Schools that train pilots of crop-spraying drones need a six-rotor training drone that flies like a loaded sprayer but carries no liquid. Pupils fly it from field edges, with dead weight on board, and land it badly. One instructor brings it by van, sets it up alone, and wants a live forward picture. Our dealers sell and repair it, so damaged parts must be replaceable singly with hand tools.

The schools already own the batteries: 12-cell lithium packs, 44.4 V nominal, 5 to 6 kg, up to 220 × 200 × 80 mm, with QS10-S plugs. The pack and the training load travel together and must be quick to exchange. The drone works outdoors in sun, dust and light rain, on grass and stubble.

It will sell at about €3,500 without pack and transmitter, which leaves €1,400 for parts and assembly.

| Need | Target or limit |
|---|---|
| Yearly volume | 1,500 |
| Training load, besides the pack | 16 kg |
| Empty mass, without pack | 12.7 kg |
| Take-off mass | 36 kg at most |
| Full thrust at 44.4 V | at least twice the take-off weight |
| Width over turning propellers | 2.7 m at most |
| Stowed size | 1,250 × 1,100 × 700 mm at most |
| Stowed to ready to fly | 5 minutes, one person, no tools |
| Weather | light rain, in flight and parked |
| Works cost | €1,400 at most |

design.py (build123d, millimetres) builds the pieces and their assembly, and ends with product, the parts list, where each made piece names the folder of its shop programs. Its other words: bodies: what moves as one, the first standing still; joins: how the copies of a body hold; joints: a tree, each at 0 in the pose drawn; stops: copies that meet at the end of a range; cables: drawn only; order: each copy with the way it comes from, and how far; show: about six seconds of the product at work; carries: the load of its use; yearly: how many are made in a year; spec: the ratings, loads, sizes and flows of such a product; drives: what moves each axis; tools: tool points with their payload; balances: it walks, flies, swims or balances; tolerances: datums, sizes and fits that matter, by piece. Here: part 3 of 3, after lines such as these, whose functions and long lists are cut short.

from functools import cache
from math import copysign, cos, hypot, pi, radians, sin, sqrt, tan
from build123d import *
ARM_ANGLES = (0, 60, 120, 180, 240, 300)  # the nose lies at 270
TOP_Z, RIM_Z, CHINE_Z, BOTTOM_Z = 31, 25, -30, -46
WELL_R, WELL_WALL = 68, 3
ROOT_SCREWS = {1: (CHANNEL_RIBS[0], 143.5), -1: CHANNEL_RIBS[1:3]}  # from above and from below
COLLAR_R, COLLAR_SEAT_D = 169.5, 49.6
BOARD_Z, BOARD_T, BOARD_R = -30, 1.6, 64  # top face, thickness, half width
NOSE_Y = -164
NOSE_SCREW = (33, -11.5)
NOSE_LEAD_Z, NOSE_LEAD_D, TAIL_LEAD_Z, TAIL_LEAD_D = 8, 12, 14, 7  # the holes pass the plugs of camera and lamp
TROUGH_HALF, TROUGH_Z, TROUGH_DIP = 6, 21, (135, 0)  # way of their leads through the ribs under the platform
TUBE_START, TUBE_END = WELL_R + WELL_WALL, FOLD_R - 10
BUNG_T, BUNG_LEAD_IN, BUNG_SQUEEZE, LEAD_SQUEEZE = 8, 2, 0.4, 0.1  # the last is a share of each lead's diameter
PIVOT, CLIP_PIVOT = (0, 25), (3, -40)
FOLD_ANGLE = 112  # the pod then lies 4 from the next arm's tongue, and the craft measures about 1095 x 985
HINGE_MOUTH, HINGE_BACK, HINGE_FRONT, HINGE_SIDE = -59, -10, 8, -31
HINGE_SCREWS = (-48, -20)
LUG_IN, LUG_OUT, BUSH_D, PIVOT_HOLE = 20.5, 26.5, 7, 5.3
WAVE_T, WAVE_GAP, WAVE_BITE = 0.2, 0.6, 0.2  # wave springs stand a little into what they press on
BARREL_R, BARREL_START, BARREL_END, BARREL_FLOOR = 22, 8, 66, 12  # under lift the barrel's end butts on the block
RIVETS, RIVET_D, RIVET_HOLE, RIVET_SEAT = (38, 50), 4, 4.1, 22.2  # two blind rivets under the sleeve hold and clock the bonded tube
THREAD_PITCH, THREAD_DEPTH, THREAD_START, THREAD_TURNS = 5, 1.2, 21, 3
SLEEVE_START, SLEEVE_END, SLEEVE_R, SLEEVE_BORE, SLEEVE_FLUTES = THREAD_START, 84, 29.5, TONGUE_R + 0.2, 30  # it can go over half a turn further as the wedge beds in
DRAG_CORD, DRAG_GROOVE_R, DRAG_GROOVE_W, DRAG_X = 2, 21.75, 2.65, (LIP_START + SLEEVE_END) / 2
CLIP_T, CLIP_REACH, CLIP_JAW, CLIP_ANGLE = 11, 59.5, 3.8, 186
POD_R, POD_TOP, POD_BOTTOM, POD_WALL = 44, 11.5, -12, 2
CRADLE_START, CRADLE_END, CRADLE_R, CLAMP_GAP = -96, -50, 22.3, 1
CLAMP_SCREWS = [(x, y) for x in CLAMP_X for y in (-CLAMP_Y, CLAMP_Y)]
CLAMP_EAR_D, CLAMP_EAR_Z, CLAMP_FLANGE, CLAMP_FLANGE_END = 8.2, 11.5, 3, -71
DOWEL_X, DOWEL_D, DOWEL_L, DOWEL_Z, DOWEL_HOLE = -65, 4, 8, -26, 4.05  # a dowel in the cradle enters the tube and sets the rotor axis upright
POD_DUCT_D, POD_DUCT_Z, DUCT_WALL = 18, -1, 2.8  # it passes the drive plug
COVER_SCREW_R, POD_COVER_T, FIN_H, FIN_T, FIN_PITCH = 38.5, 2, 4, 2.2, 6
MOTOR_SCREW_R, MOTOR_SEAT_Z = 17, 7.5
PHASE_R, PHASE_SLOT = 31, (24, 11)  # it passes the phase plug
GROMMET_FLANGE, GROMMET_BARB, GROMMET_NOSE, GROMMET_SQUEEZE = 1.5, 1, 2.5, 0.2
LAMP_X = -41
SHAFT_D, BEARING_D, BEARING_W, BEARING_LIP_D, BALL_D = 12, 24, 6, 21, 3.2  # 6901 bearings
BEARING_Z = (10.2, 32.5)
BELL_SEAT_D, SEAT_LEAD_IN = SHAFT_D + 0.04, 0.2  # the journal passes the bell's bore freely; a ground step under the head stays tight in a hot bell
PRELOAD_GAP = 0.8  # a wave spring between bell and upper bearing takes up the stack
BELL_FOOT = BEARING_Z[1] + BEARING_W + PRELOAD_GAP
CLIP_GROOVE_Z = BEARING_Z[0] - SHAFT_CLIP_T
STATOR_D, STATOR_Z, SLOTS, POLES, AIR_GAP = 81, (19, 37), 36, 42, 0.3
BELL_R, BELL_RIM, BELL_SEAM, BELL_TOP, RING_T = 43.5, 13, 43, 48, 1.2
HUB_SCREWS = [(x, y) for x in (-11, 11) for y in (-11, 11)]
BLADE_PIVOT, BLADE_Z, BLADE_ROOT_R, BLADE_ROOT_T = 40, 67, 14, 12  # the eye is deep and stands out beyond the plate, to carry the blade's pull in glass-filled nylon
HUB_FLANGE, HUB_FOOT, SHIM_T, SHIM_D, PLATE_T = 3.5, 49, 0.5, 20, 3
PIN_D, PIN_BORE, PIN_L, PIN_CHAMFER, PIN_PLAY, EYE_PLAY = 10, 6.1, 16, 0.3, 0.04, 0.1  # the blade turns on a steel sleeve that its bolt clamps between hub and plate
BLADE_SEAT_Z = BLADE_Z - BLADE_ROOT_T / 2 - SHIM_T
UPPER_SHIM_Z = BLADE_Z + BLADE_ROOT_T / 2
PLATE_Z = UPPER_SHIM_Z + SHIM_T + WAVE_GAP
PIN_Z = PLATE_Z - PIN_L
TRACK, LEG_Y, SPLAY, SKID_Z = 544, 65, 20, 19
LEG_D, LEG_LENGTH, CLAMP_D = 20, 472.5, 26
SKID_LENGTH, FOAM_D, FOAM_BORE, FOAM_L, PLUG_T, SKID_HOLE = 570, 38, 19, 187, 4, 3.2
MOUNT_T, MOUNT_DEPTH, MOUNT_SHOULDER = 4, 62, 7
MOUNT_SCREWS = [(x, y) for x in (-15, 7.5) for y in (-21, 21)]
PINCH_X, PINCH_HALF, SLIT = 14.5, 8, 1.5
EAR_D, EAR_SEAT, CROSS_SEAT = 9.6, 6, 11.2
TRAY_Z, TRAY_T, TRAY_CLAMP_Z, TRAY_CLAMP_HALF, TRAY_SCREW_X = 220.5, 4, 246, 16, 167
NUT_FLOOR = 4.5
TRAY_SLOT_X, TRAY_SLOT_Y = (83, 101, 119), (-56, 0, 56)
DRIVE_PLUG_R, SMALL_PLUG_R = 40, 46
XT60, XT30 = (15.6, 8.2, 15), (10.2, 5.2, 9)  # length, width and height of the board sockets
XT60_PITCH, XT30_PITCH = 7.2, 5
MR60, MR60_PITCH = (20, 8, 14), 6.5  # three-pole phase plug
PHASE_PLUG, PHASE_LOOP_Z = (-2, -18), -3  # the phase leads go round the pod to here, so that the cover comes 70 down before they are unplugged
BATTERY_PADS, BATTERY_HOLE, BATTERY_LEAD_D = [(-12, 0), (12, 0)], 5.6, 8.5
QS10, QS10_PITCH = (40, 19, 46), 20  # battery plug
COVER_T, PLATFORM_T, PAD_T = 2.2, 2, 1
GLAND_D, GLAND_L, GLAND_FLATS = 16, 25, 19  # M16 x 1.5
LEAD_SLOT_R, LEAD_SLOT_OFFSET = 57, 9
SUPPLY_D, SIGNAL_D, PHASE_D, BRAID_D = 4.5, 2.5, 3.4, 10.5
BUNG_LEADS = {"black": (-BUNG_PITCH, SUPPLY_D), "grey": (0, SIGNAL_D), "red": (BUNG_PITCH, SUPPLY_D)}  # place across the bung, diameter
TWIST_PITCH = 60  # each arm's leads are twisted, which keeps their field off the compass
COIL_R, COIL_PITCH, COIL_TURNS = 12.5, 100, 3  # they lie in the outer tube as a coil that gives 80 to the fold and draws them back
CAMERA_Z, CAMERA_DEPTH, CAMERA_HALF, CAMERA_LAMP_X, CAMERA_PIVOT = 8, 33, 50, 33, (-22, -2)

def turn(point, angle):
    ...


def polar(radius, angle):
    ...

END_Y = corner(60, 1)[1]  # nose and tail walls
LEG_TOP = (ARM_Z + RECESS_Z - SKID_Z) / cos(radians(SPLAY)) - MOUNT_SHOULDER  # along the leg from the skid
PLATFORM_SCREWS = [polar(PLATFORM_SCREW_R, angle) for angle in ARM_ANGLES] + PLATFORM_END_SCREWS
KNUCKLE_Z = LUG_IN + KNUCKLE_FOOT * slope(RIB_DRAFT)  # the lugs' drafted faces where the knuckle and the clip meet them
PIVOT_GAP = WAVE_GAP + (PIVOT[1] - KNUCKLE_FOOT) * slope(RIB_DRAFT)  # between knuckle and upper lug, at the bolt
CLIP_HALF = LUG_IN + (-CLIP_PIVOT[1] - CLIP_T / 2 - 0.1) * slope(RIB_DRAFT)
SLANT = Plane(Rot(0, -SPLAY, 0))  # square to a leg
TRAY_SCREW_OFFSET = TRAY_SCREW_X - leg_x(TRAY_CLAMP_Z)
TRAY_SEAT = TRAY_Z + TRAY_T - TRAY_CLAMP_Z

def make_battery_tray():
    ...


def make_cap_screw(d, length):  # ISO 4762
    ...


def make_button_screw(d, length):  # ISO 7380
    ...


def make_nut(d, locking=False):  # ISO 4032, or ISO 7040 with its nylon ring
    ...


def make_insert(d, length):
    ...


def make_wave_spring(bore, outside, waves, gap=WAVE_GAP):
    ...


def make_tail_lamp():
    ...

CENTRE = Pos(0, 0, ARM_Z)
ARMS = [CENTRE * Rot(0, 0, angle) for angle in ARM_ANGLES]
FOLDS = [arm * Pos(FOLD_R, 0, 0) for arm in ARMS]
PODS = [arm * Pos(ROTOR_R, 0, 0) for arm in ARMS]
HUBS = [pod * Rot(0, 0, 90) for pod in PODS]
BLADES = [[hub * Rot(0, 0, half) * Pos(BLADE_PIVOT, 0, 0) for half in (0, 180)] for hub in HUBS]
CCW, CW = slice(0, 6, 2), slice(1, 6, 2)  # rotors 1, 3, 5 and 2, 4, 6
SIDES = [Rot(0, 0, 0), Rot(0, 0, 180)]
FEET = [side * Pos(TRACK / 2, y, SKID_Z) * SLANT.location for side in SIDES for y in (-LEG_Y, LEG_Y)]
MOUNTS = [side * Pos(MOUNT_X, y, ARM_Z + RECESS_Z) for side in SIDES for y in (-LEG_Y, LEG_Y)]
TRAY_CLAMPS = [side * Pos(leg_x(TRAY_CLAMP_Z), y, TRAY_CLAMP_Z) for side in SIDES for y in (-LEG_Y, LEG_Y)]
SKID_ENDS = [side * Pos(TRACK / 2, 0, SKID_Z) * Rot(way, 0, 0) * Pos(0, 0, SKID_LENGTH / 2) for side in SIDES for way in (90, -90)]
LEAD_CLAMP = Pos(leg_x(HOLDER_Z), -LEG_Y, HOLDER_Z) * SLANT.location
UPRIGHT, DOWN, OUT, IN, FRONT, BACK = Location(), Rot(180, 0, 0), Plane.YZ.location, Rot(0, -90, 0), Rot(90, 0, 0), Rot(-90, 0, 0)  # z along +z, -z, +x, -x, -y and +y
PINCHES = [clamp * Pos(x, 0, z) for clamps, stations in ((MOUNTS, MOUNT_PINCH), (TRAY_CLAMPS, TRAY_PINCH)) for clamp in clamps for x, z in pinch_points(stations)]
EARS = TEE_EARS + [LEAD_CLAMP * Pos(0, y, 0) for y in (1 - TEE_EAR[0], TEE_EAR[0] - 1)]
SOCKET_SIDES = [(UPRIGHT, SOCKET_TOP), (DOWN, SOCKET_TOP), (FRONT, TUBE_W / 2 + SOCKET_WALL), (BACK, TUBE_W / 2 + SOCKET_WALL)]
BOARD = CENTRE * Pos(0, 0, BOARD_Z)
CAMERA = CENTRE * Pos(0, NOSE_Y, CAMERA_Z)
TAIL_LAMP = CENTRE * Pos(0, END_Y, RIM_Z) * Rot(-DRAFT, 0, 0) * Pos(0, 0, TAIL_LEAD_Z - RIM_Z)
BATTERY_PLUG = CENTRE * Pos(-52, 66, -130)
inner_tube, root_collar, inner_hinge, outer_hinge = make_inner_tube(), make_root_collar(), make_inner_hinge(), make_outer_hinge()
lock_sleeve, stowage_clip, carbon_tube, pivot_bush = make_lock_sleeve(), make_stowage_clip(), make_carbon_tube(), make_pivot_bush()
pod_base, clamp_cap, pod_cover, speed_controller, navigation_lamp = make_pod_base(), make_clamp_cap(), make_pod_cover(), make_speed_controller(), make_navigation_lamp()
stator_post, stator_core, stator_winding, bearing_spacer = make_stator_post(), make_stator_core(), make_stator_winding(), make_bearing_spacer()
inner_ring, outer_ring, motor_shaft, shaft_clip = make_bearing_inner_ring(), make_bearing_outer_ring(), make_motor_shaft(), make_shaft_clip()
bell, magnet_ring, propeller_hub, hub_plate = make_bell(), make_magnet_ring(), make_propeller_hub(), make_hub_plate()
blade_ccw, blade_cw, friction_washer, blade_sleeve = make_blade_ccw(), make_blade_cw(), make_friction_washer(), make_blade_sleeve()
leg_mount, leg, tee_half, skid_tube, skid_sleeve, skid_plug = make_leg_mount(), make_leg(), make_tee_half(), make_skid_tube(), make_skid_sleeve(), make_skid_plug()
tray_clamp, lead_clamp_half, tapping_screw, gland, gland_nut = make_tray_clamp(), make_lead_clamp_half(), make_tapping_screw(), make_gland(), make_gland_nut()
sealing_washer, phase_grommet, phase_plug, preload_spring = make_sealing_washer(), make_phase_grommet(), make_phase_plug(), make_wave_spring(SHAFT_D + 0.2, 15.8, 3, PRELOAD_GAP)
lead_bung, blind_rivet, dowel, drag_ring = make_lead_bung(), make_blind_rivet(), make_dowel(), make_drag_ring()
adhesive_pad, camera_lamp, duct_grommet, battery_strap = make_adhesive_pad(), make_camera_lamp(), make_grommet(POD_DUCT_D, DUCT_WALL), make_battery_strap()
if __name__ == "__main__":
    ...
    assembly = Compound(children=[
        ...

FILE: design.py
        *[CAMERA * Pos(x, -CAMERA_DEPTH, 0) * camera_lamp for x in (-CAMERA_LAMP_X, CAMERA_LAMP_X)],  # Camera lamp
        *[CENTRE * Pos(x, NOSE_Y, NOSE_SCREW[1]) * FRONT * make_insert(3, 5) for x in (-NOSE_SCREW[0], NOSE_SCREW[0])],  # Camera insert
        *[CENTRE * Pos(x, NOSE_Y - 2, NOSE_SCREW[1]) * FRONT * make_button_screw(3, 8) for x in (-NOSE_SCREW[0], NOSE_SCREW[0])],  # Camera screw
        TAIL_LAMP * make_tail_lamp(),  # Tail lamp-1
        *[arm * inner_tube for arm in ARMS],  # Inner tube
        *[arm * Pos(TUBE_START, 0, 0) * OUT * side * lead_bung for side in SIDES for arm in ARMS],  # Lead bung
        *[arm * Pos(COLLAR_R, 0, 0) * OUT * root_collar for arm in ARMS],  # Root collar
        *[arm * Pos(x, 0, 0) * side * Pos(0, 0, seat) * make_button_screw(4, 8) for (side, seat), stations in zip(SOCKET_SIDES, ROOT_SCREWS.values()) for arm in ARMS for x in stations],  # Root screw
        *[fold * inner_hinge for fold in FOLDS],  # Inner hinge
        *[fold * Pos(x, 0, 0) * side * Pos(0, 0, seat) * make_button_screw(3, 8) for fold in FOLDS for side, seat in SOCKET_SIDES for x in HINGE_SCREWS],  # Hinge screw
        *[fold * Pos(*PIVOT) * side * Pos(0, 0, LUG_OUT) * pivot_bush for side in (UPRIGHT, DOWN) for fold in FOLDS],  # Pivot bush
        *[fold * Pos(*PIVOT, KNUCKLE_Z - WAVE_GAP) * make_wave_spring(5.3, 10, 2, PIVOT_GAP) for fold in FOLDS],  # Pivot wave washer
        *[fold * Pos(*PIVOT, LUG_OUT) * make_button_screw(5, 60) for fold in FOLDS],  # Pivot bolt
        *[fold * Pos(*PIVOT, -LUG_OUT) * DOWN * make_nut(5, True) for fold in FOLDS],  # Pivot nut
        *[fold * Pos(*CLIP_PIVOT) * Rot(0, 0, CLIP_ANGLE) * stowage_clip for fold in FOLDS],  # Stowage clip
        *[fold * Pos(*CLIP_PIVOT) * side * Pos(0, 0, CLIP_HALF - gap) * make_insert(3, 5) for side, gap in ((UPRIGHT, WAVE_GAP), (DOWN, 0)) for fold in FOLDS],  # Clip insert
        *[fold * Pos(*CLIP_PIVOT, CLIP_HALF - WAVE_GAP) * make_wave_spring(3.2, 7, 2) for fold in FOLDS],  # Clip wave washer
        *[fold * Pos(*CLIP_PIVOT) * side * Pos(0, 0, LUG_OUT) * make_button_screw(3, 12) for side in (UPRIGHT, DOWN) for fold in FOLDS],  # Clip screw
        *[fold * outer_hinge for fold in FOLDS],  # Outer hinge
        *[fold * OUT * lock_sleeve for fold in FOLDS],  # Lock sleeve
        *[fold * Pos(DRAG_X, 0, 0) * OUT * drag_ring for fold in FOLDS],  # Sleeve O-ring
        *[fold * carbon_tube for fold in FOLDS],  # Outer tube
        *[fold * Pos(x, RIVET_SEAT, 0) * BACK * blind_rivet for fold in FOLDS for x in RIVETS],  # Tube rivet
        *[pod * pod_base for pod in PODS],  # Pod base
        *[pod * Pos(DOWEL_X, 0, DOWEL_Z) * dowel for pod in PODS],  # Pod dowel
        *[pod * Pos(CRADLE_END + DUCT_WALL, 0, POD_DUCT_Z) * OUT * duct_grommet for pod in PODS],  # Duct grommet
        *[pod * Pos(PHASE_R, 0, POD_TOP) * phase_grommet for pod in PODS],  # Phase grommet
        *[pod * clamp_cap for pod in PODS],  # Clamp cap
        *[pod * Pos(x, y, CLAMP_EAR_Z) * make_cap_screw(3, 20) for pod in PODS for x, y in CLAMP_SCREWS],  # Clamp screw
        *[pod * Pos(0, 0, POD_BOTTOM) * pod_cover for pod in PODS],  # Pod cover
        *[pod * Pos(*polar(COVER_SCREW_R, angle), POD_BOTTOM - POD_COVER_T) * DOWN * make_button_screw(3, 8) for pod in PODS for angle in (45, 135, 225, 315)],  # Pod cover screw
        *[pod * Pos(0, 0, POD_BOTTOM) * speed_controller for pod in PODS],  # Speed controller
        *[pod * Pos(*PHASE_PLUG, PHASE_LOOP_Z) * OUT * phase_plug for pod in PODS],  # Phase plug
        *[pod * Pos(LAMP_X, 0, POD_BOTTOM - POD_COVER_T) * navigation_lamp for pod in PODS],  # Navigation lamp
        *[pod * stator_post for pod in PODS],  # Stator post
        *[pod * Pos(*polar(MOTOR_SCREW_R, angle), MOTOR_SEAT_Z) * DOWN * make_button_screw(4, 12) for pod in PODS for angle in (0, 90, 180, 270)],  # Motor screw
        *[pod * stator_core for pod in PODS],  # Stator core
        *[pod * stator_winding for pod in PODS],  # Stator winding
        *[pod * Pos(0, 0, z) * outer_ring for pod in PODS for z in BEARING_Z],  # Bearing outer ring
        *[pod * Pos(0, 0, z) * inner_ring for pod in PODS for z in BEARING_Z],  # Bearing inner ring
        *[pod * Pos(0, 0, BEARING_Z[0] + BEARING_W) * bearing_spacer for pod in PODS],  # Bearing spacer
        *[pod * motor_shaft for pod in PODS],  # Motor shaft
        *[pod * Pos(0, 0, CLIP_GROOVE_Z) * shaft_clip for pod in PODS],  # Shaft clip
        *[pod * Pos(0, 0, BELL_FOOT - PRELOAD_GAP) * preload_spring for pod in PODS],  # Preload spring
        *[hub * bell for hub in HUBS],  # Bell
        *[pod * magnet_ring for pod in PODS],  # Magnet ring
        *[hub * propeller_hub for hub in HUBS],  # Propeller hub
        *[hub * Pos(x, y, BELL_TOP + HUB_FLANGE) * make_cap_screw(3, 10) for hub in HUBS for x, y in HUB_SCREWS],  # Hub screw
        *[hub * Pos(0, 0, PLATE_Z) * hub_plate for hub in HUBS],  # Hub plate
        *[hub * Pos(0, 0, PLATE_Z + PLATE_T) * make_button_screw(4, 10) for hub in HUBS],  # Plate screw
        *[root * Pos(0, 0, BLADE_Z) * blade_ccw for pair in BLADES[CCW] for root in pair],  # Blade CCW
        *[root * Pos(0, 0, BLADE_Z) * blade_cw for pair in BLADES[CW] for root in pair],  # Blade CW
        *[root * Pos(0, 0, PIN_Z) * blade_sleeve for pair in BLADES for root in pair],  # Blade sleeve
        *[root * Pos(0, 0, z) * friction_washer for z in (BLADE_SEAT_Z, UPPER_SHIM_Z) for pair in BLADES for root in pair],  # Friction washer
        *[root * Pos(0, 0, PLATE_Z - WAVE_GAP) * make_wave_spring(PIN_D + 0.5, SHIM_D - 2, 3) for pair in BLADES for root in pair],  # Blade wave washer
        *[root * Pos(0, 0, PLATE_Z + PLATE_T) * make_cap_screw(6, 28) for pair in BLADES for root in pair],  # Blade screw
        *[mount * leg_mount for mount in MOUNTS],  # Leg mount
        *[mount * Pos(x, y, 0) * DOWN * make_insert(4, 8) for mount in MOUNTS for x, y in MOUNT_SCREWS],  # Mount insert
        *[mount * Pos(x, y, -MOUNT_T - 0.05) * DOWN * make_button_screw(4, 12) for mount in MOUNTS for x, y in MOUNT_SCREWS],  # Mount screw
        *[pinch * BACK * Pos(0, 0, PINCH_HALF) * make_insert(3, 5) for pinch in PINCHES],  # Pinch insert
        *[pinch * FRONT * Pos(0, 0, PINCH_HALF) * make_cap_screw(3, 16) for pinch in PINCHES],  # Pinch screw
        *[foot * Pos(0, 0, LEG_TOP - LEG_LENGTH) * leg for foot in FEET],  # Leg
        *[foot * side * tee_half for side in SIDES for foot in FEET],  # Tee half
        *[LEAD_CLAMP * side * lead_clamp_half for side in SIDES],  # Lead clamp half
        *[ear * OUT * Pos(0, 0, EAR_SEAT) * make_cap_screw(3, 16) for ear in EARS],  # Ear screw
        *[ear * IN * Pos(0, 0, EAR_SEAT) * Rot(0, 0, 90) * make_nut(3) for ear in EARS],  # Ear nut
        *[foot * OUT * Pos(0, 0, CROSS_SEAT) * make_cap_screw(3, 25) for foot in FEET],  # Tee screw
        *[foot * IN * Pos(0, 0, CROSS_SEAT) * Rot(0, 0, 90) * make_nut(3) for foot in FEET],  # Tee nut
        *[side * Pos(TRACK / 2, 0, SKID_Z) * SLANT.location * FRONT * skid_tube for side in SIDES],  # Skid tube
        *[end * Pos(0, 0, -FOAM_L) * skid_sleeve for end in SKID_ENDS],  # Skid sleeve
        *[end * skid_plug for end in SKID_ENDS],  # Skid plug
        *[clamp * tray_clamp for clamp in TRAY_CLAMPS],  # Tray clamp
        *[clamp * Pos(TRAY_SCREW_OFFSET, 0, TRAY_SEAT + NUT_FLOOR) * make_nut(6) for clamp in TRAY_CLAMPS],  # Tray nut
        *[clamp * Pos(TRAY_SCREW_OFFSET, 0, TRAY_SEAT - TRAY_T) * DOWN * make_button_screw(6, 16) for clamp in TRAY_CLAMPS],  # Tray screw
        Pos(0, 0, TRAY_Z) * make_battery_tray(),  # Battery tray-1
        *[Pos(0, y, TRAY_Z) * battery_strap for y in TRAY_SLOT_Y[::2]],  # Battery strap
    ])


# ---------------------------------------------------------------- the product
SIX, FOUR = range(1, 7), range(1, 5)
UP, UNDER = [0, 0, 1], [0, 0, -1]
NYLON, BLACK, DARK_METAL, ANODISED, STAINLESS = "PA6-GF30", "#2b2b2d plastic", "#2e2f31 paint", "#343538 anodised aluminium", "stainless steel"
MOTOR = "frameless outrunner motor 8118, 100 rpm/V, 44.4 V, 36 slots, 42 poles, sensorless"
CAMERA_UNIT = "FPV camera module 12-60 V 6 W with friction tilt and two LED lamps"
ROTOR_RPM = 4440
SLEEVE_TRAVEL = 8 * 360
BLADE_FOLD, BLADE_STOP, CLIP_RANGE, CAMERA_TILT = 90, 93, [-20, 182], 14


def point(place, *at):
    return [round(v, 3) for v in (place * Pos(*at)).position]


def heading(place, *along):
    return [round(v, 5) for v in (place * Pos(*along)).position - place.position]


def every(name, count, first=1):
    return [f"{name}-{n}" for n in range(first, first + count)]


def share(name, count, k):
    """The copies that belong to arm, leg or clamp k."""
    return every(name, count, (k - 1) * count + 1)


def of(k, *names):
    return [f"{name}-{k}" for name in names]


def blades_of(k):
    return share("Blade CCW" if k % 2 else "Blade CW", 2, (k + 1) // 2)


def made(name, material, finish, **more):
    return {name: {"folder": name.lower().replace(" ", "_"), "material": material, "finish": finish, **more}}


def bought(name, what, finish=None, **more):
    return {name: {"bought": what, **({"finish": finish} if finish else {}), **more}}


def wave_spring(name, sizes):
    return bought(name, f"light wave spring washer {sizes}", STAINLESS, material="stainless spring steel 301", flexible=True)


pieces = {
    **made("Body", NYLON, BLACK),
    **made("Canopy", "ASA", "#1f5cf0 plastic"),
    **made("Canopy gasket", "foam", "black rubber"),
    **made("Bottom cover", NYLON, BLACK),
    **made("Distribution board", "FR4", "black plastic"),
    **made("Controller platform", NYLON, BLACK),
    **made("Inner tube", "aluminium 6061-T6", ANODISED),
    **made("Lead bung", "rubber EPDM", "black rubber"),
    **made("Root collar", "rubber EPDM", "black rubber"),
    **made("Inner hinge", NYLON, BLACK),
    **made("Outer hinge", NYLON, BLACK),
    **made("Lock sleeve", NYLON, BLACK),
    **made("Stowage clip", "PA6", BLACK),
    **made("Pod base", "aluminium A380", DARK_METAL),
    **made("Clamp cap", "aluminium A380", DARK_METAL),
    **made("Pod cover", "aluminium A380", DARK_METAL),
    **made("Phase grommet", "rubber EPDM", "black rubber"),
    **made("Stator post", "aluminium 6061-T6", "aluminium"),
    **made("Bearing spacer", "aluminium 6061-T6", "aluminium"),
    **made("Motor shaft", "stainless steel 420", STAINLESS),
    **made("Bell", "aluminium A380", DARK_METAL),
    **made("Propeller hub", "aluminium A380", DARK_METAL),
    **made("Hub plate", "aluminium 5052-H32", ANODISED),
    **made("Blade sleeve", "stainless steel 303", STAINLESS),
    **made("Blade CCW", NYLON, "#333335 plastic"),
    **made("Blade CW", NYLON, "#333335 plastic"),
    **made("Leg mount", NYLON, BLACK),
    **made("Leg", "aluminium 7075-T6", ANODISED),
    **made("Tee half", NYLON, BLACK),
    **made("Lead clamp half", NYLON, BLACK),
    **made("Skid tube", "aluminium 7075-T6", ANODISED),
    **made("Skid sleeve", "foam", "black rubber"),
    **made("Skid plug", "rubber EPDM", "black rubber"),
    **made("Tray clamp", NYLON, BLACK),
    **made("Battery tray", "carbon fibre", "#303032 plastic"),
    **bought("Outer tube", "carbon fibre tube 40 x 37 x 382, 3K twill, cut and drilled by its supplier", "#303032 plastic", material="carbon fibre", grams=108),
    **bought("Tube rivet", "blind rivet ISO 15983 4 x 8, stainless", STAINLESS, material="stainless steel 304", grams=0.9, set=True),
    **bought("Pod dowel", "ISO2338 4x8", STAINLESS),
    **bought("Sleeve O-ring", "ORING 39.5x2 EPDM", "black rubber"),
    **bought("Stator core", MOTOR, "#3f6b4a paint", material="electrical steel", grams=235),
    **bought("Stator winding", MOTOR, "copper", material="copper", grams=105),
    **bought("Magnet ring", MOTOR, DARK_METAL, material="steel", grams=118),
    **bought("Bearing outer ring", "BEARING 6901"),
    **bought("Bearing inner ring", "BEARING 6901"),
    **bought("Shaft clip", "DIN6799 9"),
    **wave_spring("Preload spring", "12.2 x 15.8 x 0.2, three waves, free height 1.4, 27 N at 0.8"),
    **bought("Speed controller", "potted FOC speed controller 12S 80 A, reads the rotor position from the phases", "#1d4d33 plastic", grams=60),
    **bought("Phase plug", "MR60 three-pole cable plug, 60 A lasting, 100 A peak", "yellow plastic", grams=4),
    **bought("Navigation lamp", "LED navigation lamp 5 V 1 W, sealed", "#3d4a42 plastic", grams=5),
    **bought("Friction washer", "nylon shim washer 10.2 x 20 x 0.5", "black plastic", material="PA6", grams=0.1),
    **wave_spring("Blade wave washer", "10.5 x 18 x 0.2, three waves, free height 1, 45 N at 0.6"),
    **bought("Blade screw", "ISO4762 M6x28 thread lock", STAINLESS),
    **bought("Pivot bush", "knurled heat-set brass bush 5 x 7 x 5.5", "brass", material="brass C360", grams=1),
    **wave_spring("Pivot wave washer", "5.3 x 10 x 0.2, single curve, free height 1.3, 20 N at 0.7"),
    **wave_spring("Clip wave washer", "3.2 x 7 x 0.2, single curve, free height 0.9, 20 N at 0.6"),
    **bought("Pivot bolt", "ISO7380 M5x60", STAINLESS),
    **bought("Pivot nut", "ISO7040 M5", STAINLESS),
    **bought("Clip screw", "ISO7380 M3x12 thread lock", STAINLESS),
    **bought("Clip insert", "INSERT M3x5"),
    **bought("Root screw", "ISO7380 M4x8 thread lock", STAINLESS),
    **bought("Hinge screw", "ISO7380 M3x8 thread lock", STAINLESS),
    **bought("Clamp screw", "ISO4762 M3x20 thread lock", STAINLESS),
    **bought("Pod cover screw", "ISO7380 M3x8 thread lock", STAINLESS),
    **bought("Motor screw", "ISO7380 M4x12 thread lock", STAINLESS),
    **bought("Hub screw", "ISO4762 M3x10 thread lock", STAINLESS),
    **bought("Plate screw", "ISO7380 M4x10 thread lock", STAINLESS),
    **bought("Canopy screw", "ISO7380 M3x8", STAINLESS),
    **bought("Sealing washer", "NYLON M3", "black plastic"),
    **bought("Camera screw", "ISO7380 M3x8 thread lock", STAINLESS),
    **bought("Mount screw", "ISO7380 M4x12 thread lock", STAINLESS),
    **bought("Pinch screw", "ISO4762 M3x16 thread lock", STAINLESS),
    **bought("Ear screw", "ISO4762 M3x16 thread lock", STAINLESS),
    **bought("Tee screw", "ISO4762 M3x25 thread lock", STAINLESS),
    **bought("Ear nut", "ISO4032 M3", STAINLESS),
    **bought("Tee nut", "ISO4032 M3", STAINLESS),
    **bought("Tray nut", "ISO4032 M6", STAINLESS),
    **bought("Tray screw", "ISO7380 M6x16 thread lock", STAINLESS),
    **bought("Board screw", "TAPPING 2.9x9.5"),
    **bought("Platform screw", "TAPPING 2.9x9.5"),
    **bought("Bottom cover screw", "TAPPING 2.9x9.5", STAINLESS),
    **bought("Canopy insert", "INSERT M3x5"),
    **bought("Camera insert", "INSERT M3x5"),
    **bought("Pinch insert", "INSERT M3x5"),
    **bought("Mount insert", "INSERT M4x8"),
    **bought("Gland", "GLAND M16", "black plastic"),
    **bought("Gland nut", "nylon gland locknut M16 x 1.5", "black plastic", material="PA6", grams=1, threads=[{"male": False, "d": GLAND_D, "pitch": 1.5, "from": [0, 0, 0], "to": [0, 0, 5]}]),
    **bought("Duct grommet", "split rubber grommet for an 18 hole, 14.5 bore", "black rubber", material="rubber", grams=1.4),
    **bought("Nose grommet", "split rubber grommet for a 12 hole, 8.5 bore", "black rubber", material="rubber", grams=0.9),
    **bought("Drive socket", "XT60 board socket, 60 A lasting, 100 A peak", "yellow plastic", grams=4),
    **bought("Drive plug", "XT60 cable plug, 60 A lasting, 100 A peak", "yellow plastic", grams=4),
    **bought("Accessory socket", "XT30 board socket 15 A", "yellow plastic", grams=1),
    **bought("Accessory plug", "XT30 cable plug 15 A", "yellow plastic", grams=1),
    **bought("Battery plug", "QS10-S anti-spark battery plug with 10 mm pins, 180 A lasting, 400 A peak", "black plastic", grams=50),
    **bought("Adhesive pad", "double-sided foam tape pad 40 x 24 x 1", "grey plastic", material="foam", grams=0.5),
    **bought("Flight controller", "flight controller 5 V 5 W with damped gyros and accelerometers, barometer and current-limited outputs", "#55585c paint", grams=87),
    **bought("Power module", "power module 12S in, 5 V 3 A out, with voltage sense", "black plastic", grams=40),
    **bought("Radio receiver", "radio receiver 5 V 2 W with video and telemetry link and two whip aerials", "black plastic", grams=20),
    **bought("Satellite receiver", "satellite receiver with compass, 5 V 0.5 W", "white plastic", grams=40),
    **bought("Camera housing", CAMERA_UNIT, BLACK, grams=55),
    **bought("Camera head", CAMERA_UNIT, "black plastic", grams=12),
    **bought("Camera lamp", CAMERA_UNIT, "#cfc98a plastic", grams=3),
    **bought("Tail lamp", "LED status lamp 5 V 1 W, sealed", "#9a9ca0 plastic", grams=6),
    **bought("Battery strap", "polyester webbing strap 25 x 1000 with cam buckle, rated 1 kN", "#2a2a2a plastic", material="fabric", grams=70),
}

bodies, joints, stops, joins, drives = {"frame": ["Body-1"], "camera": ["Camera head-1"]}, [], [], [], []


def stowed(k):
    """Both blades of rotor k swung in along its arm."""
    return {f"blade {k}a fold": BLADE_FOLD, f"blade {k}b fold": -BLADE_FOLD}


for k, fold, pod, roots in zip(SIX, FOLDS, PODS, BLADES):
    after, next_but_one = k % 6 + 1, (k + 1) % 6 + 1
    bodies[f"arm {k}"] = (of(k, "Outer hinge", "Outer tube", "Pod base", "Duct grommet", "Phase grommet", "Clamp cap", "Pod cover", "Speed controller", "Navigation lamp", "Stator post", "Stator core", "Stator winding", "Bearing spacer")
                          + of(k, "Pod dowel", "Phase plug") + share("Tube rivet", 2, k) + share("Clamp screw", 4, k) + share("Pod cover screw", 4, k) + share("Motor screw", 4, k) + share("Bearing outer ring", 2, k))
    bodies[f"sleeve {k}"] = of(k, "Lock sleeve", "Sleeve O-ring")
    bodies[f"clip {k}"] = of(k, "Stowage clip", "Clip insert", "Clip screw", "Clip wave washer") + of(k + 6, "Clip insert", "Clip screw")
    bodies[f"rotor {k}"] = (of(k, "Bell", "Magnet ring", "Motor shaft", "Shaft clip", "Preload spring", "Propeller hub", "Hub plate", "Plate screw") + share("Bearing inner ring", 2, k)
                            + share("Hub screw", 4, k) + share("Blade screw", 2, k) + share("Blade sleeve", 2, k) + share("Friction washer", 2, k) + share("Friction washer", 2, k + 6) + share("Blade wave washer", 2, k))
    joints += [
        # the arms fold into a ring, each after the next has begun to; at the end the tube snaps into the next arm's clip, whose jaws are drawn rigid
        {"name": f"arm {k} fold", "type": "hinge", "on": "frame", "moves": f"arm {k}", "at": point(fold, *PIVOT), "axis": UP, "range": [0, FOLD_ANGLE],
         "after": {f"sleeve {k} lock": SLEEVE_TRAVEL, f"sleeve {after} lock": SLEEVE_TRAVEL, **stowed(k), **stowed(after), **stowed(next_but_one), f"arm {after} fold": 75},
         "holds_by": of(k, "Lock sleeve", "Inner hinge")},
        {"name": f"sleeve {k} lock", "type": "screw", "on": f"arm {k}", "moves": f"sleeve {k}", "at": point(fold, SLEEVE_START), "axis": heading(fold, 1), "pitch": THREAD_PITCH,
         "range": [0, SLEEVE_TRAVEL], "comes_out": True, "holds_by": of(k, "Sleeve O-ring", "Outer tube")},
        {"name": f"clip {k} swing", "type": "hinge", "on": "frame", "moves": f"clip {k}", "at": point(fold, *CLIP_PIVOT), "axis": UP, "range": CLIP_RANGE, "holds_by": of(k, "Clip wave washer", "Inner hinge")},
        {"name": f"rotor {k} spin", "type": "hinge", "on": f"arm {k}", "moves": f"rotor {k}", "at": point(pod, 0, 0, STATOR_Z[0]), "axis": UP},
    ]
    for letter, copy, washer, root in zip("ab", blades_of(k), share("Friction washer", 2, k + 6), roots):
        bodies[f"blade {k}{letter}"] = [copy]
        joints.append({"name": f"blade {k}{letter} fold", "type": "hinge", "on": f"rotor {k}", "moves": f"blade {k}{letter}", "at": point(root, 0, 0, BLADE_Z), "axis": UP,
                       "range": [-BLADE_STOP, BLADE_STOP], "holds_by": [washer, copy]})
    stops += [{"joint": f"arm {k} fold", "at": angle, "between": of(k, "Outer hinge", "Inner hinge")} for angle in (0, FOLD_ANGLE)]
    drives.append({"joint": f"rotor {k} spin", "by": of(k, "Stator core", "Magnet ring"), "rated": 2.8, "peak": 6, "speed": ROTOR_RPM * 6, "brake": False})  # speed unloaded at 44.4 V
    joins += [[*of(k, a, b), how] for a, b, how in (
        ("Root collar", "Inner tube", "press"), ("Outer tube", "Outer hinge", "glue"), ("Clamp cap", "Outer tube", "clamp"), ("Pod base", "Outer tube", "clamp"),
        ("Speed controller", "Pod cover", "glue"), ("Navigation lamp", "Pod cover", "glue"), ("Stator core", "Stator post", "glue"),
        ("Motor shaft", "Bell", "press"), ("Magnet ring", "Bell", "glue"), ("Shaft clip", "Motor shaft", "snap"), ("Duct grommet", "Pod base", "snap"), ("Phase grommet", "Pod base", "snap"),
        ("Pod dowel", "Pod base", "press"), ("Phase plug", "Speed controller", "press"), ("Drive plug", "Drive socket", "press"))]
    joins += [[f"{inner}-{n}", f"{outer}-{k}", "press"] for inner, outer in (("Pivot bush", "Inner hinge"), ("Clip insert", "Stowage clip")) for n in (k, k + 6)]
    joins += [[f"Lead bung-{n}", f"Inner tube-{k}", "press"] for n in (k, k + 6)]
    joins += [[copy, f"Stator post-{k}", "press"] for copy in share("Bearing outer ring", 2, k)]
    joins += [[f"Canopy insert-{k}", "Body-1", "press"], [f"Drive socket-{k}", "Distribution board-1", "solder"]]
joints.append({"name": "camera tilt", "type": "hinge", "on": "frame", "moves": "camera", "at": point(CAMERA, 0, *CAMERA_PIVOT), "axis": [1, 0, 0], "range": [-CAMERA_TILT, CAMERA_TILT],
               "holds_by": ["Camera head-1", "Camera housing-1"]})
for k, module in zip(FOUR, ("Flight controller", "Power module", "Radio receiver", "Satellite receiver")):
    skid = f"Skid tube-{(k + 1) // 2}"
    joins += [[*of(k, "Leg mount", "Leg"), "clamp"], [*of(k, "Tray clamp", "Leg"), "clamp"],
              [f"Skid sleeve-{k}", skid, "press"], [f"Skid plug-{k}", skid, "press"], [f"Adhesive pad-{k}", "Controller platform-1", "glue"], [f"Adhesive pad-{k}", f"{module}-1", "glue"]]
    joins += [[f"Tee half-{n}", f"Leg-{k}", "clamp"] for n in (k, k + 4)]
    joins += [[copy, f"Leg mount-{k}", "press"] for copy in share("Pinch insert", 2, k)] + [[copy, f"Tray clamp-{k}", "press"] for copy in share("Pinch insert", 2, k + 4)]
joins += [[copy, "Body-1", "press"] for copy in every("Mount insert", 16) + every("Camera insert", 2)] + [["Nose grommet-1", "Body-1", "snap"], ["Tail lamp-1", "Body-1", "glue"]]
for k in (1, 2):
    joins += [[f"Battery strap-{k}", "Battery tray-1", "linked"], [f"Lead clamp half-{k}", "Leg-1", "clamp"], [f"Accessory socket-{k}", "Distribution board-1", "solder"], [*of(k, "Accessory plug", "Accessory socket"), "press"]]


def put(copies, way, travel, **more):
    return {"put": copies, "from": way, "travel": travel, **more}


def group(name, steps, way, travel, **more):
    return [{"group": name, "steps": steps}, put([f"@{name}"], way, travel, **more)]


def pinched(name, k, clamp, first):
    """A leg clamp with its two inserts."""
    return [{"put": of(k, name)}, put(share("Pinch insert", 2, first + k), heading(clamp, 0, 1), 10)]


order = [{"put": ["Body-1"]}, put(every("Canopy insert", 6), UP, 10), put(every("Mount insert", 16), UNDER, 30), put(every("Camera insert", 2), [0, -1, 0], 10)]
order += group("board", [{"put": ["Distribution board-1"]}, put(every("Drive socket", 6) + every("Accessory socket", 2), UP, 20)], UNDER, 60)
order += [put(every("Board screw", 4), UNDER, 30)]
order += group("cover", [{"put": ["Bottom cover-1"]}, put(every("Gland", 2), UNDER, 10), put(every("Gland nut", 2), UP, 10)], UNDER, 20)
order += [put(every("Bottom cover screw", 6), UNDER, 20)]

for k, mount, clamp, foot in zip(FOUR, MOUNTS, TRAY_CLAMPS, FEET):
    order += group(f"leg mount {k}", pinched("Leg mount", k, mount, 0), UNDER, 40) + [put(share("Mount screw", 4, k), UNDER, 20)]
    order += [put(of(k, "Leg"), heading(foot, 0, 0, -1), 70), put(share("Pinch screw", 2, k), heading(mount, 0, -1), 20)]
    order += group(f"tray clamp {k}", pinched("Tray clamp", k, clamp, 4) + [put(of(k, "Tray nut"), heading(clamp, 0, 1), 16)], heading(foot, 0, 0, -1), 260)
    order += [put(share("Pinch screw", 2, k + 4), heading(clamp, 0, -1), 20)]
for k, foot in ((1, FEET[0]), (2, FEET[2])):
    outward, inward = heading(foot, 1), heading(foot, -1)
    more = k == 1  # the lead clamp sits on this side
    order += [put(share("Tee half", 2, k + 2) + ["Lead clamp half-2"] * more, inward, 20), put(of(k, "Skid tube"), outward, 30), put(share("Tee half", 2, k) + ["Lead clamp half-1"] * more, outward, 20),
              put(share("Ear nut", 4, k) + share("Tee nut", 2, k) + every("Ear nut", 2, 9) * more, inward, 10),
              put(share("Ear screw", 4, k) + share("Tee screw", 2, k) + every("Ear screw", 2, 9) * more, outward, 25)]
for k, end in zip(FOUR, SKID_ENDS):
    order += [put(of(k, "Skid sleeve"), heading(end, 0, 0, 1), FOAM_L + 10), put(of(k, "Skid plug"), heading(end, 0, 0, 1), 20)]
for k, fold in zip(SIX, FOLDS):
    steps = [{"put": of(k, "Inner tube")}, put(of(k, "Inner hinge"), heading(fold, 1), 60)]
    steps += [put(share("Hinge screw", 2, 4 * k - 3 + n), heading(fold * side, 0, 0, 1), 10) for n, (side, seat) in enumerate(SOCKET_SIDES)]
    steps += [put([f"Pivot bush-{k}"], UP, 10), put([f"Pivot bush-{k + 6}"], UNDER, 10), put(of(k, "Root collar"), heading(fold, -1), 120)]
    order += group(f"inner arm {k}", steps, heading(fold, 1), 110)
order += [put(every("Root screw", 12), UP, 15), put(every("Root screw", 12, 13), UNDER, 60)]
order += [put(["Battery tray-1"], UNDER, 30), put(every("Tray screw", 4), UNDER, 20), {"put": every("Battery strap", 2), "in_place": "threaded"}]
for k, fold in zip(SIX, FOLDS):
    order += group(f"outer arm {k}", [{"put": of(k, "Outer hinge")}, put(of(k, "Outer tube"), heading(fold, 1), 80), put(share("Tube rivet", 2, k), heading(fold, 0, 1), 15),
                                      put(of(k, "Pivot wave washer"), UP, 10)], heading(fold, 0, 1), 60)
    order += group(f"clip {k}", [{"put": of(k, "Stowage clip")}, put(of(k, "Clip insert"), UP, 10), put(of(k + 6, "Clip insert"), UNDER, 10), put(of(k, "Clip wave washer"), UP, 10)],
                   heading(fold, 0, -1), 20)
order += [put(every("Pivot bolt", 6) + every("Clip screw", 6), UP, 65), put(every("Pivot nut", 6) + every("Clip screw", 6, 7), UNDER, 15)]
for k, fold in zip(SIX, FOLDS):
    lower, upper = ([f"Bearing outer ring-{n}", f"Bearing inner ring-{n}"] for n in (2 * k - 1, 2 * k))
    order += group(f"sleeve {k}", [{"put": of(k, "Lock sleeve")}, put(of(k, "Sleeve O-ring"), heading(fold, 1), 10)], heading(fold, 1), 400, lead=THREAD_PITCH, at=point(fold, SLEEVE_START))
    motor = [{"put": of(k, "Stator post")}, put(upper, UNDER, 35), put(of(k, "Bearing spacer"), UNDER, 30), put(lower, UNDER, 10), put(of(k, "Stator core", "Stator winding"), UNDER, 35)]
    motor += [put(of(k, "Preload spring"), UP, 10)]
    motor += group(f"bell {k}", [{"put": of(k, "Bell")}, put(of(k, "Motor shaft"), UP, 50), put(of(k, "Magnet ring"), UNDER, 10)], UP, 40)
    motor += [put(of(k, "Shaft clip"), heading(fold, -1), 60)]
    steps = [{"put": of(k, "Pod base")}, put(of(k, "Pod dowel"), UNDER, 12), put(of(k, "Duct grommet"), heading(fold, -1), 60), put(of(k, "Phase grommet"), UP, 10)]
    steps += [*group(f"motor {k}", motor, UP, 20), put(share("Motor screw", 4, k), UNDER, 30)]
    steps += group(f"heat sink {k}", [{"put": of(k, "Pod cover")}, put(of(k, "Speed controller"), UP, 10), put(of(k, "Navigation lamp"), UNDER, 10), put(of(k, "Phase plug"), heading(fold, -1), 9)], UNDER, 30)
    order += group(f"pod {k}", steps + [put(share("Pod cover screw", 4, k), UNDER, 15)], UNDER, 90)  # its leads are first drawn through the arm
    order += group(f"bung {k}", [{"put": of(k + 6, "Lead bung")}, put(of(k, "Lead bung"), UP, 10)], heading(fold, -1), 14)
order += [put(every("Clamp cap", 6), UP, 60), put(every("Clamp screw", 24), UP, 20)]
order += [put(["Nose grommet-1"], [0, -1, 0], 12), put(["Camera housing-1", "Camera head-1", *every("Camera lamp", 2)], [0, -1, 0], 20), put(every("Camera screw", 2), [0, -1, 0], 45)]
order += [put(["Tail lamp-1"], [0, 1, 0], 10), put(every("Drive plug", 6) + every("Accessory plug", 2), UP, 70), {"put": ["Battery plug-1"], "from": UNDER, "travel": 20}]
order += [put(["Controller platform-1"], UP, 20), put(every("Platform screw", len(PLATFORM_SCREWS)), UP, 15), put(every("Adhesive pad", 4), UP, 10),
          put(of(1, "Flight controller", "Power module", "Radio receiver", "Satellite receiver"), UP, 20)]
order += [put(["Canopy gasket-1"], UP, 40), put(["Canopy-1"], UP, 50), put(every("Sealing washer", 6), UP, 15), put(every("Canopy screw", 6), UP, 15)]
order += [put(every("Propeller hub", 6), UP, 10), put(every("Hub screw", 24), UP, 30), put(every("Blade sleeve", 12), UP, 15), put(every("Friction washer", 12), UP, 15),
          put(every("Blade CCW", 6) + every("Blade CW", 6), UP, 30), put(every("Friction washer", 12, 13), UP, 10), put(every("Blade wave washer", 12), UP, 10),
          put(every("Hub plate", 6), UP, 10), put(every("Plate screw", 6) + every("Blade screw", 12), UP, 30)]


def cable(d, colour, *stations):
    return {"d": d, "finish": f"{colour} rubber", "through": [[body, point(place, *at), heading(place, *way)] for body, place, at, way in stations]}


# Supply rails and leads
# - Battery rail: 12 cells, 44.4 V (50.4 V full); 92 A in a hover at 36 kg, 145 A with all drives at their rated torque, 380 A for seconds at their peak.
#   Battery plug (180 A lasting, 400 A peak) -> two 6 AWG leads, side by side and gripped by glands -> coated distribution board (215 A lasting; its copper loses 6 W at the peak).
#   The pack is not part of the aircraft. The rail has no fuse, which would stop all rotors in flight: each controller limits its own current.
# - Each drive, 63 A peak: XT60 socket -> two twisted 12 AWG leads, sealed and held by the bung and sleeved across the fold -> speed controller (80 A peak)
#   -> MR60 plug -> three 14 AWG phase leads, sealed by their grommet -> stator.
#   Throttle: flight controller -> signal lead in the same sleeve -> speed controller, which also feeds the navigation lamp.
# - Avionics rail: 44.4 V through a 5 A fuse of its own -> rear XT30 socket -> power module.
# - Camera rail: 44.4 V through a 1 A fuse of its own -> front XT30 socket -> camera module with its lamps.
# - 5 V rail, 3 A: power module -> flight controller -> radio receiver, satellite receiver with compass and tail lamp, each on a current-limited output.
#   Video: camera -> radio receiver, whose two aerials lie under the canopy.
# - No brakes, encoders or stop button: the radio disarms the drives, and pulling the battery plug isolates them.
ALONG, RISING, FALLING, FORE, AFT = (1, 0, 0), (0, 0, 1), (0, 0, -1), (0, -1, 0), (0, 1, 0)
cables = []
MODULE_Z = TOP_Z + PLATFORM_T + PAD_T
BUNDLE = {"black": (-SUPPLY_D / 2, 0.8), "red": (SUPPLY_D / 2, 0.8), "grey": (0, -1.9)}  # where the three leads lie about the bundle's middle


def winding(body, place, start, pitch, turns, at, offset=(0, 0)):
    """Stations on a helix along x that begins at (y, z) = at, four to the turn."""
    spots = [turn(at, 90 * n) for n in range(round(4 * turns) + 1)]
    return [(body, place, (start + n * pitch / 4, y + offset[0], z + offset[1]), tuple(Vector(pitch / (2 * pi), -z, y).normalized())) for n, (y, z) in enumerate(spots)]


for k, arm, fold, pod, angle in zip(SIX, ARMS, FOLDS, PODS, ARM_ANGLES):
    outer = f"arm {k}"

    def across_fold(at):
        return [("frame", fold, (HINGE_MOUTH - 10, *at), ALONG), ("frame", fold, (HINGE_BACK - 10, *at), ALONG), (outer, fold, (BARREL_FLOOR, *at), ALONG),
                (outer, fold, (BARREL_FLOOR + 30, at[0] - 3, at[1] + 6), (0.93, -0.36, 0)), *winding(outer, fold, BARREL_FLOOR + 55, COIL_PITCH, COIL_TURNS, (-COIL_R, 0), at)]

    def through_arm(colour):
        at = BUNDLE[colour]
        return [*[("frame", arm, (x, BUNG_LEADS[colour][0], 0), ALONG) for x in (TUBE_START, TUBE_START + BUNG_T)], *winding("frame", arm, TUBE_START + 30, TWIST_PITCH, 3, at), *across_fold(at),
                *[(outer, pod, (x, at[0], at[1] + POD_DUCT_Z), ALONG) for x in (CRADLE_END - 2, -33)]]

    for side, colour in ((-1, "black"), (1, "red")):
        cables.append(cable(SUPPLY_D, colour, ("frame", arm, (DRIVE_PLUG_R, side * XT60_PITCH / 2, BOARD_Z + XT60[2] + 7), RISING),
                            ("frame", arm, (DRIVE_PLUG_R + 13, side * 5, 5), (0.99, 0, -0.1)), *through_arm(colour)))
    x, y = turn((LEAD_SLOT_R, LEAD_SLOT_OFFSET), angle)
    socket = Vector(copysign(22, x), 0) if angle % 180 == 0 else Vector(copysign(16.5, x), copysign(31, y))
    across = Vector(x, y) - socket
    cables.append(cable(SIGNAL_D, "grey", ("frame", CENTRE, (socket.X, socket.Y, MODULE_Z + 13), RISING), ("frame", CENTRE, tuple(socket + across / 2 + (0, 0, MODULE_Z + 27)), tuple(across.normalized())),
                        ("frame", CENTRE, (x, y, MODULE_Z + 13), FALLING), ("frame", CENTRE, (x, y, TOP_Z - 6), FALLING),
                        ("frame", arm, (LEAD_SLOT_R + 3, 1, 8), (0.45, -0.3, -0.84)), *through_arm("grey")))
    cables.append(cable(BRAID_D, "black", *across_fold((0, 0))[:9]))  # braided sleeve, taped to the leads at both ends
    for pole in (-1, 0, 1):
        radius = -PHASE_PLUG[1] - pole * MR60_PITCH
        loop = [(outer, pod, (*polar(radius, bearing), PHASE_LOOP_Z), (*polar(1, bearing + 90), 0)) for bearing in (75, 130, 185)]
        cables.append(cable(PHASE_D, "black", *[(outer, pod, (PHASE_R, -pole * MR60_PITCH, z), FALLING) for z in (STATOR_Z[0] - 3.5, POD_TOP - POD_WALL - GROMMET_NOSE)], *loop,
                            (outer, pod, (PHASE_PLUG[0], -radius, PHASE_LOOP_Z), ALONG)))
    cables.append(cable(2, "grey", (outer, pod, (-30, -11, POD_BOTTOM + 3.6), (-0.5, 0, 0.87)), (outer, pod, (LAMP_X + 1, -3, POD_BOTTOM + 5), (0, 0.7, -0.7)), (outer, pod, (LAMP_X, 0, POD_BOTTOM - POD_COVER_T), FALLING)))
for (x, y), side, colour in zip(BATTERY_PADS, (-1, 1), ("black", "red")):
    cables.append(cable(BATTERY_LEAD_D, colour, ("frame", BOARD, (x, y, -BOARD_T), FALLING), ("frame", CENTRE, (x, y, BOTTOM_Z - COVER_T - GLAND_L), FALLING),
                        *[("frame", BATTERY_PLUG, (side * 8 + reach * cos(radians(52)), side * 1.5 - reach * sin(radians(52)), 28), (*polar(1, 128), 0)) for reach in (56, 28)],
                        ("frame", BATTERY_PLUG, (side * QS10_PITCH / 2, 0, 0), FALLING)))


def lead(d, colour, *stations):
    cables.append(cable(d, colour, *[("frame", CENTRE, at, way) for at, way in stations]))


PLUG_TOP, UNDER_PLATFORM = BOARD_Z + XT30[2] + 7, TROUGH_Z + 3
for side, colour in ((1, "red"), (-1, "black")):
    x = side * XT30_PITCH / 2
    lead(2, colour, ((-x, SMALL_PLUG_R, PLUG_TOP), RISING), ((-x, SMALL_PLUG_R + 2, MODULE_Z + 14), RISING), ((-4 * side, 57, MODULE_Z + 22), AFT), ((-5.5 * side, 66, MODULE_Z + 11), FALLING))  # to the power module
    lead(2, colour, ((x, -SMALL_PLUG_R, PLUG_TOP), RISING), ((x / 2, -WELL_R, UNDER_PLATFORM), FORE), ((x / 2, -130, UNDER_PLATFORM), FORE),
         ((x / 2, -155, NOSE_LEAD_Z + 1), FORE), ((x / 2, NOSE_Y - 2, NOSE_LEAD_Z + 1), FORE))  # to the camera
lead(2.5, "grey", ((16.5, 66, MODULE_Z + 11), RISING), ((11, 48, MODULE_Z + 28), (-0.3, -0.95, 0)), ((5.5, 31, MODULE_Z + 13), FALLING))  # 5 V and voltage sense
lead(2.5, "grey", ((-5.5, 31, MODULE_Z + 13), RISING), ((-9, 48, MODULE_Z + 28), AFT), ((-11, 88, MODULE_Z + 25), AFT), ((-11, 104, MODULE_Z + 8), FALLING))  # radio
lead(2.5, "grey", ((5.5, -31, MODULE_Z + 13), RISING), ((5.5, -62, MODULE_Z + 28), FORE), ((5.5, -92, MODULE_Z + 14), FALLING))  # satellite receiver
lead(2, "grey", ((-5.5, -31, MODULE_Z + 13), RISING), ((-3, -22, MODULE_Z + 28), AFT), ((0, 30, MODULE_Z + 34), AFT), ((0, 115, MODULE_Z + 21), (0, 0.95, -0.3)), ((0, 140, 26), FALLING),
     ((0, 154, TAIL_LEAD_Z), AFT), ((0, END_Y - 0.2, TAIL_LEAD_Z), AFT))  # tail lamp
lead(2, "grey", ((11, 120, MODULE_Z + 8), RISING), ((7, 128, MODULE_Z + 15), AFT), ((4, 136, MODULE_Z + 3), FALLING), ((3, 124, UNDER_PLATFORM + 2), FORE), ((3, WELL_R, UNDER_PLATFORM + 2), FORE),
     ((7, 36, 14), FORE), ((7, -36, 14), FORE), ((3.5, -WELL_R, UNDER_PLATFORM), FORE), ((3.5, -130, UNDER_PLATFORM), FORE), ((0, -155, NOSE_LEAD_Z - 2), FORE), ((0, NOSE_Y - 2, NOSE_LEAD_Z - 2), FORE))  # video

SPIN = {f"rotor {k} spin": 1080 if k % 2 else -1080 for k in SIX}
FOLDED_BLADES = {joint: angle for k in SIX for joint, angle in stowed(k).items()}
product = {
    "name": "Hexacopter training drone",
    "yearly": 1500,
    "pieces": pieces,
    "bodies": bodies,
    "joins": joins,
    "joints": joints,
    "stops": stops,
    "drives": drives,
    "balances": True,
    "tools": [{"on": "Battery tray-1", "at": [0, 0, TRAY_Z + TRAY_T], "payload_kg": 16}],
    "carries": [{"on": ["Battery tray-1"], "newtons": 230}],  # payload and pack, up to the 36 kg take-off mass
    "tolerances": {"Bell": {"features": [{"at": [SHAFT_D / 2, 0, BELL_SEAM], "size": "H6"}]},  # this fit carries the propeller's tilting moment
                   "Motor shaft": {"features": [{"at": [BELL_SEAT_D / 2, 0, BELL_SEAM], "size": "h5"}]}},
    "cables": cables,
    "order": order,
    "show": [
        {"move": {**SPIN, "camera tilt": CAMERA_TILT - 2}, "seconds": 2.5, "steady": True},
        {"move": {**FOLDED_BLADES, **{f"sleeve {k} lock": SLEEVE_TRAVEL for k in SIX}, **{f"clip {k} swing": 136 for k in SIX}}, "seconds": 1.5},
        {"move": {f"arm {k} fold": 100 for k in SIX}, "seconds": 2},
    ],
    "spec": {"grams": 12700, "volts": 44.4, "use": "aircraft, outdoor", "rpm": ROTOR_RPM,
             "loads": [{"on": "Pod base-1", "newtons": 157, "way": UP, "at": point(PODS[0], 0, 0, POD_TOP)},  # full thrust at 48 V: 70 N m at the locked fold
                       {"on": "Battery tray-1", "newtons": 610, "way": UNDER}]},  # payload and pack at full thrust
}
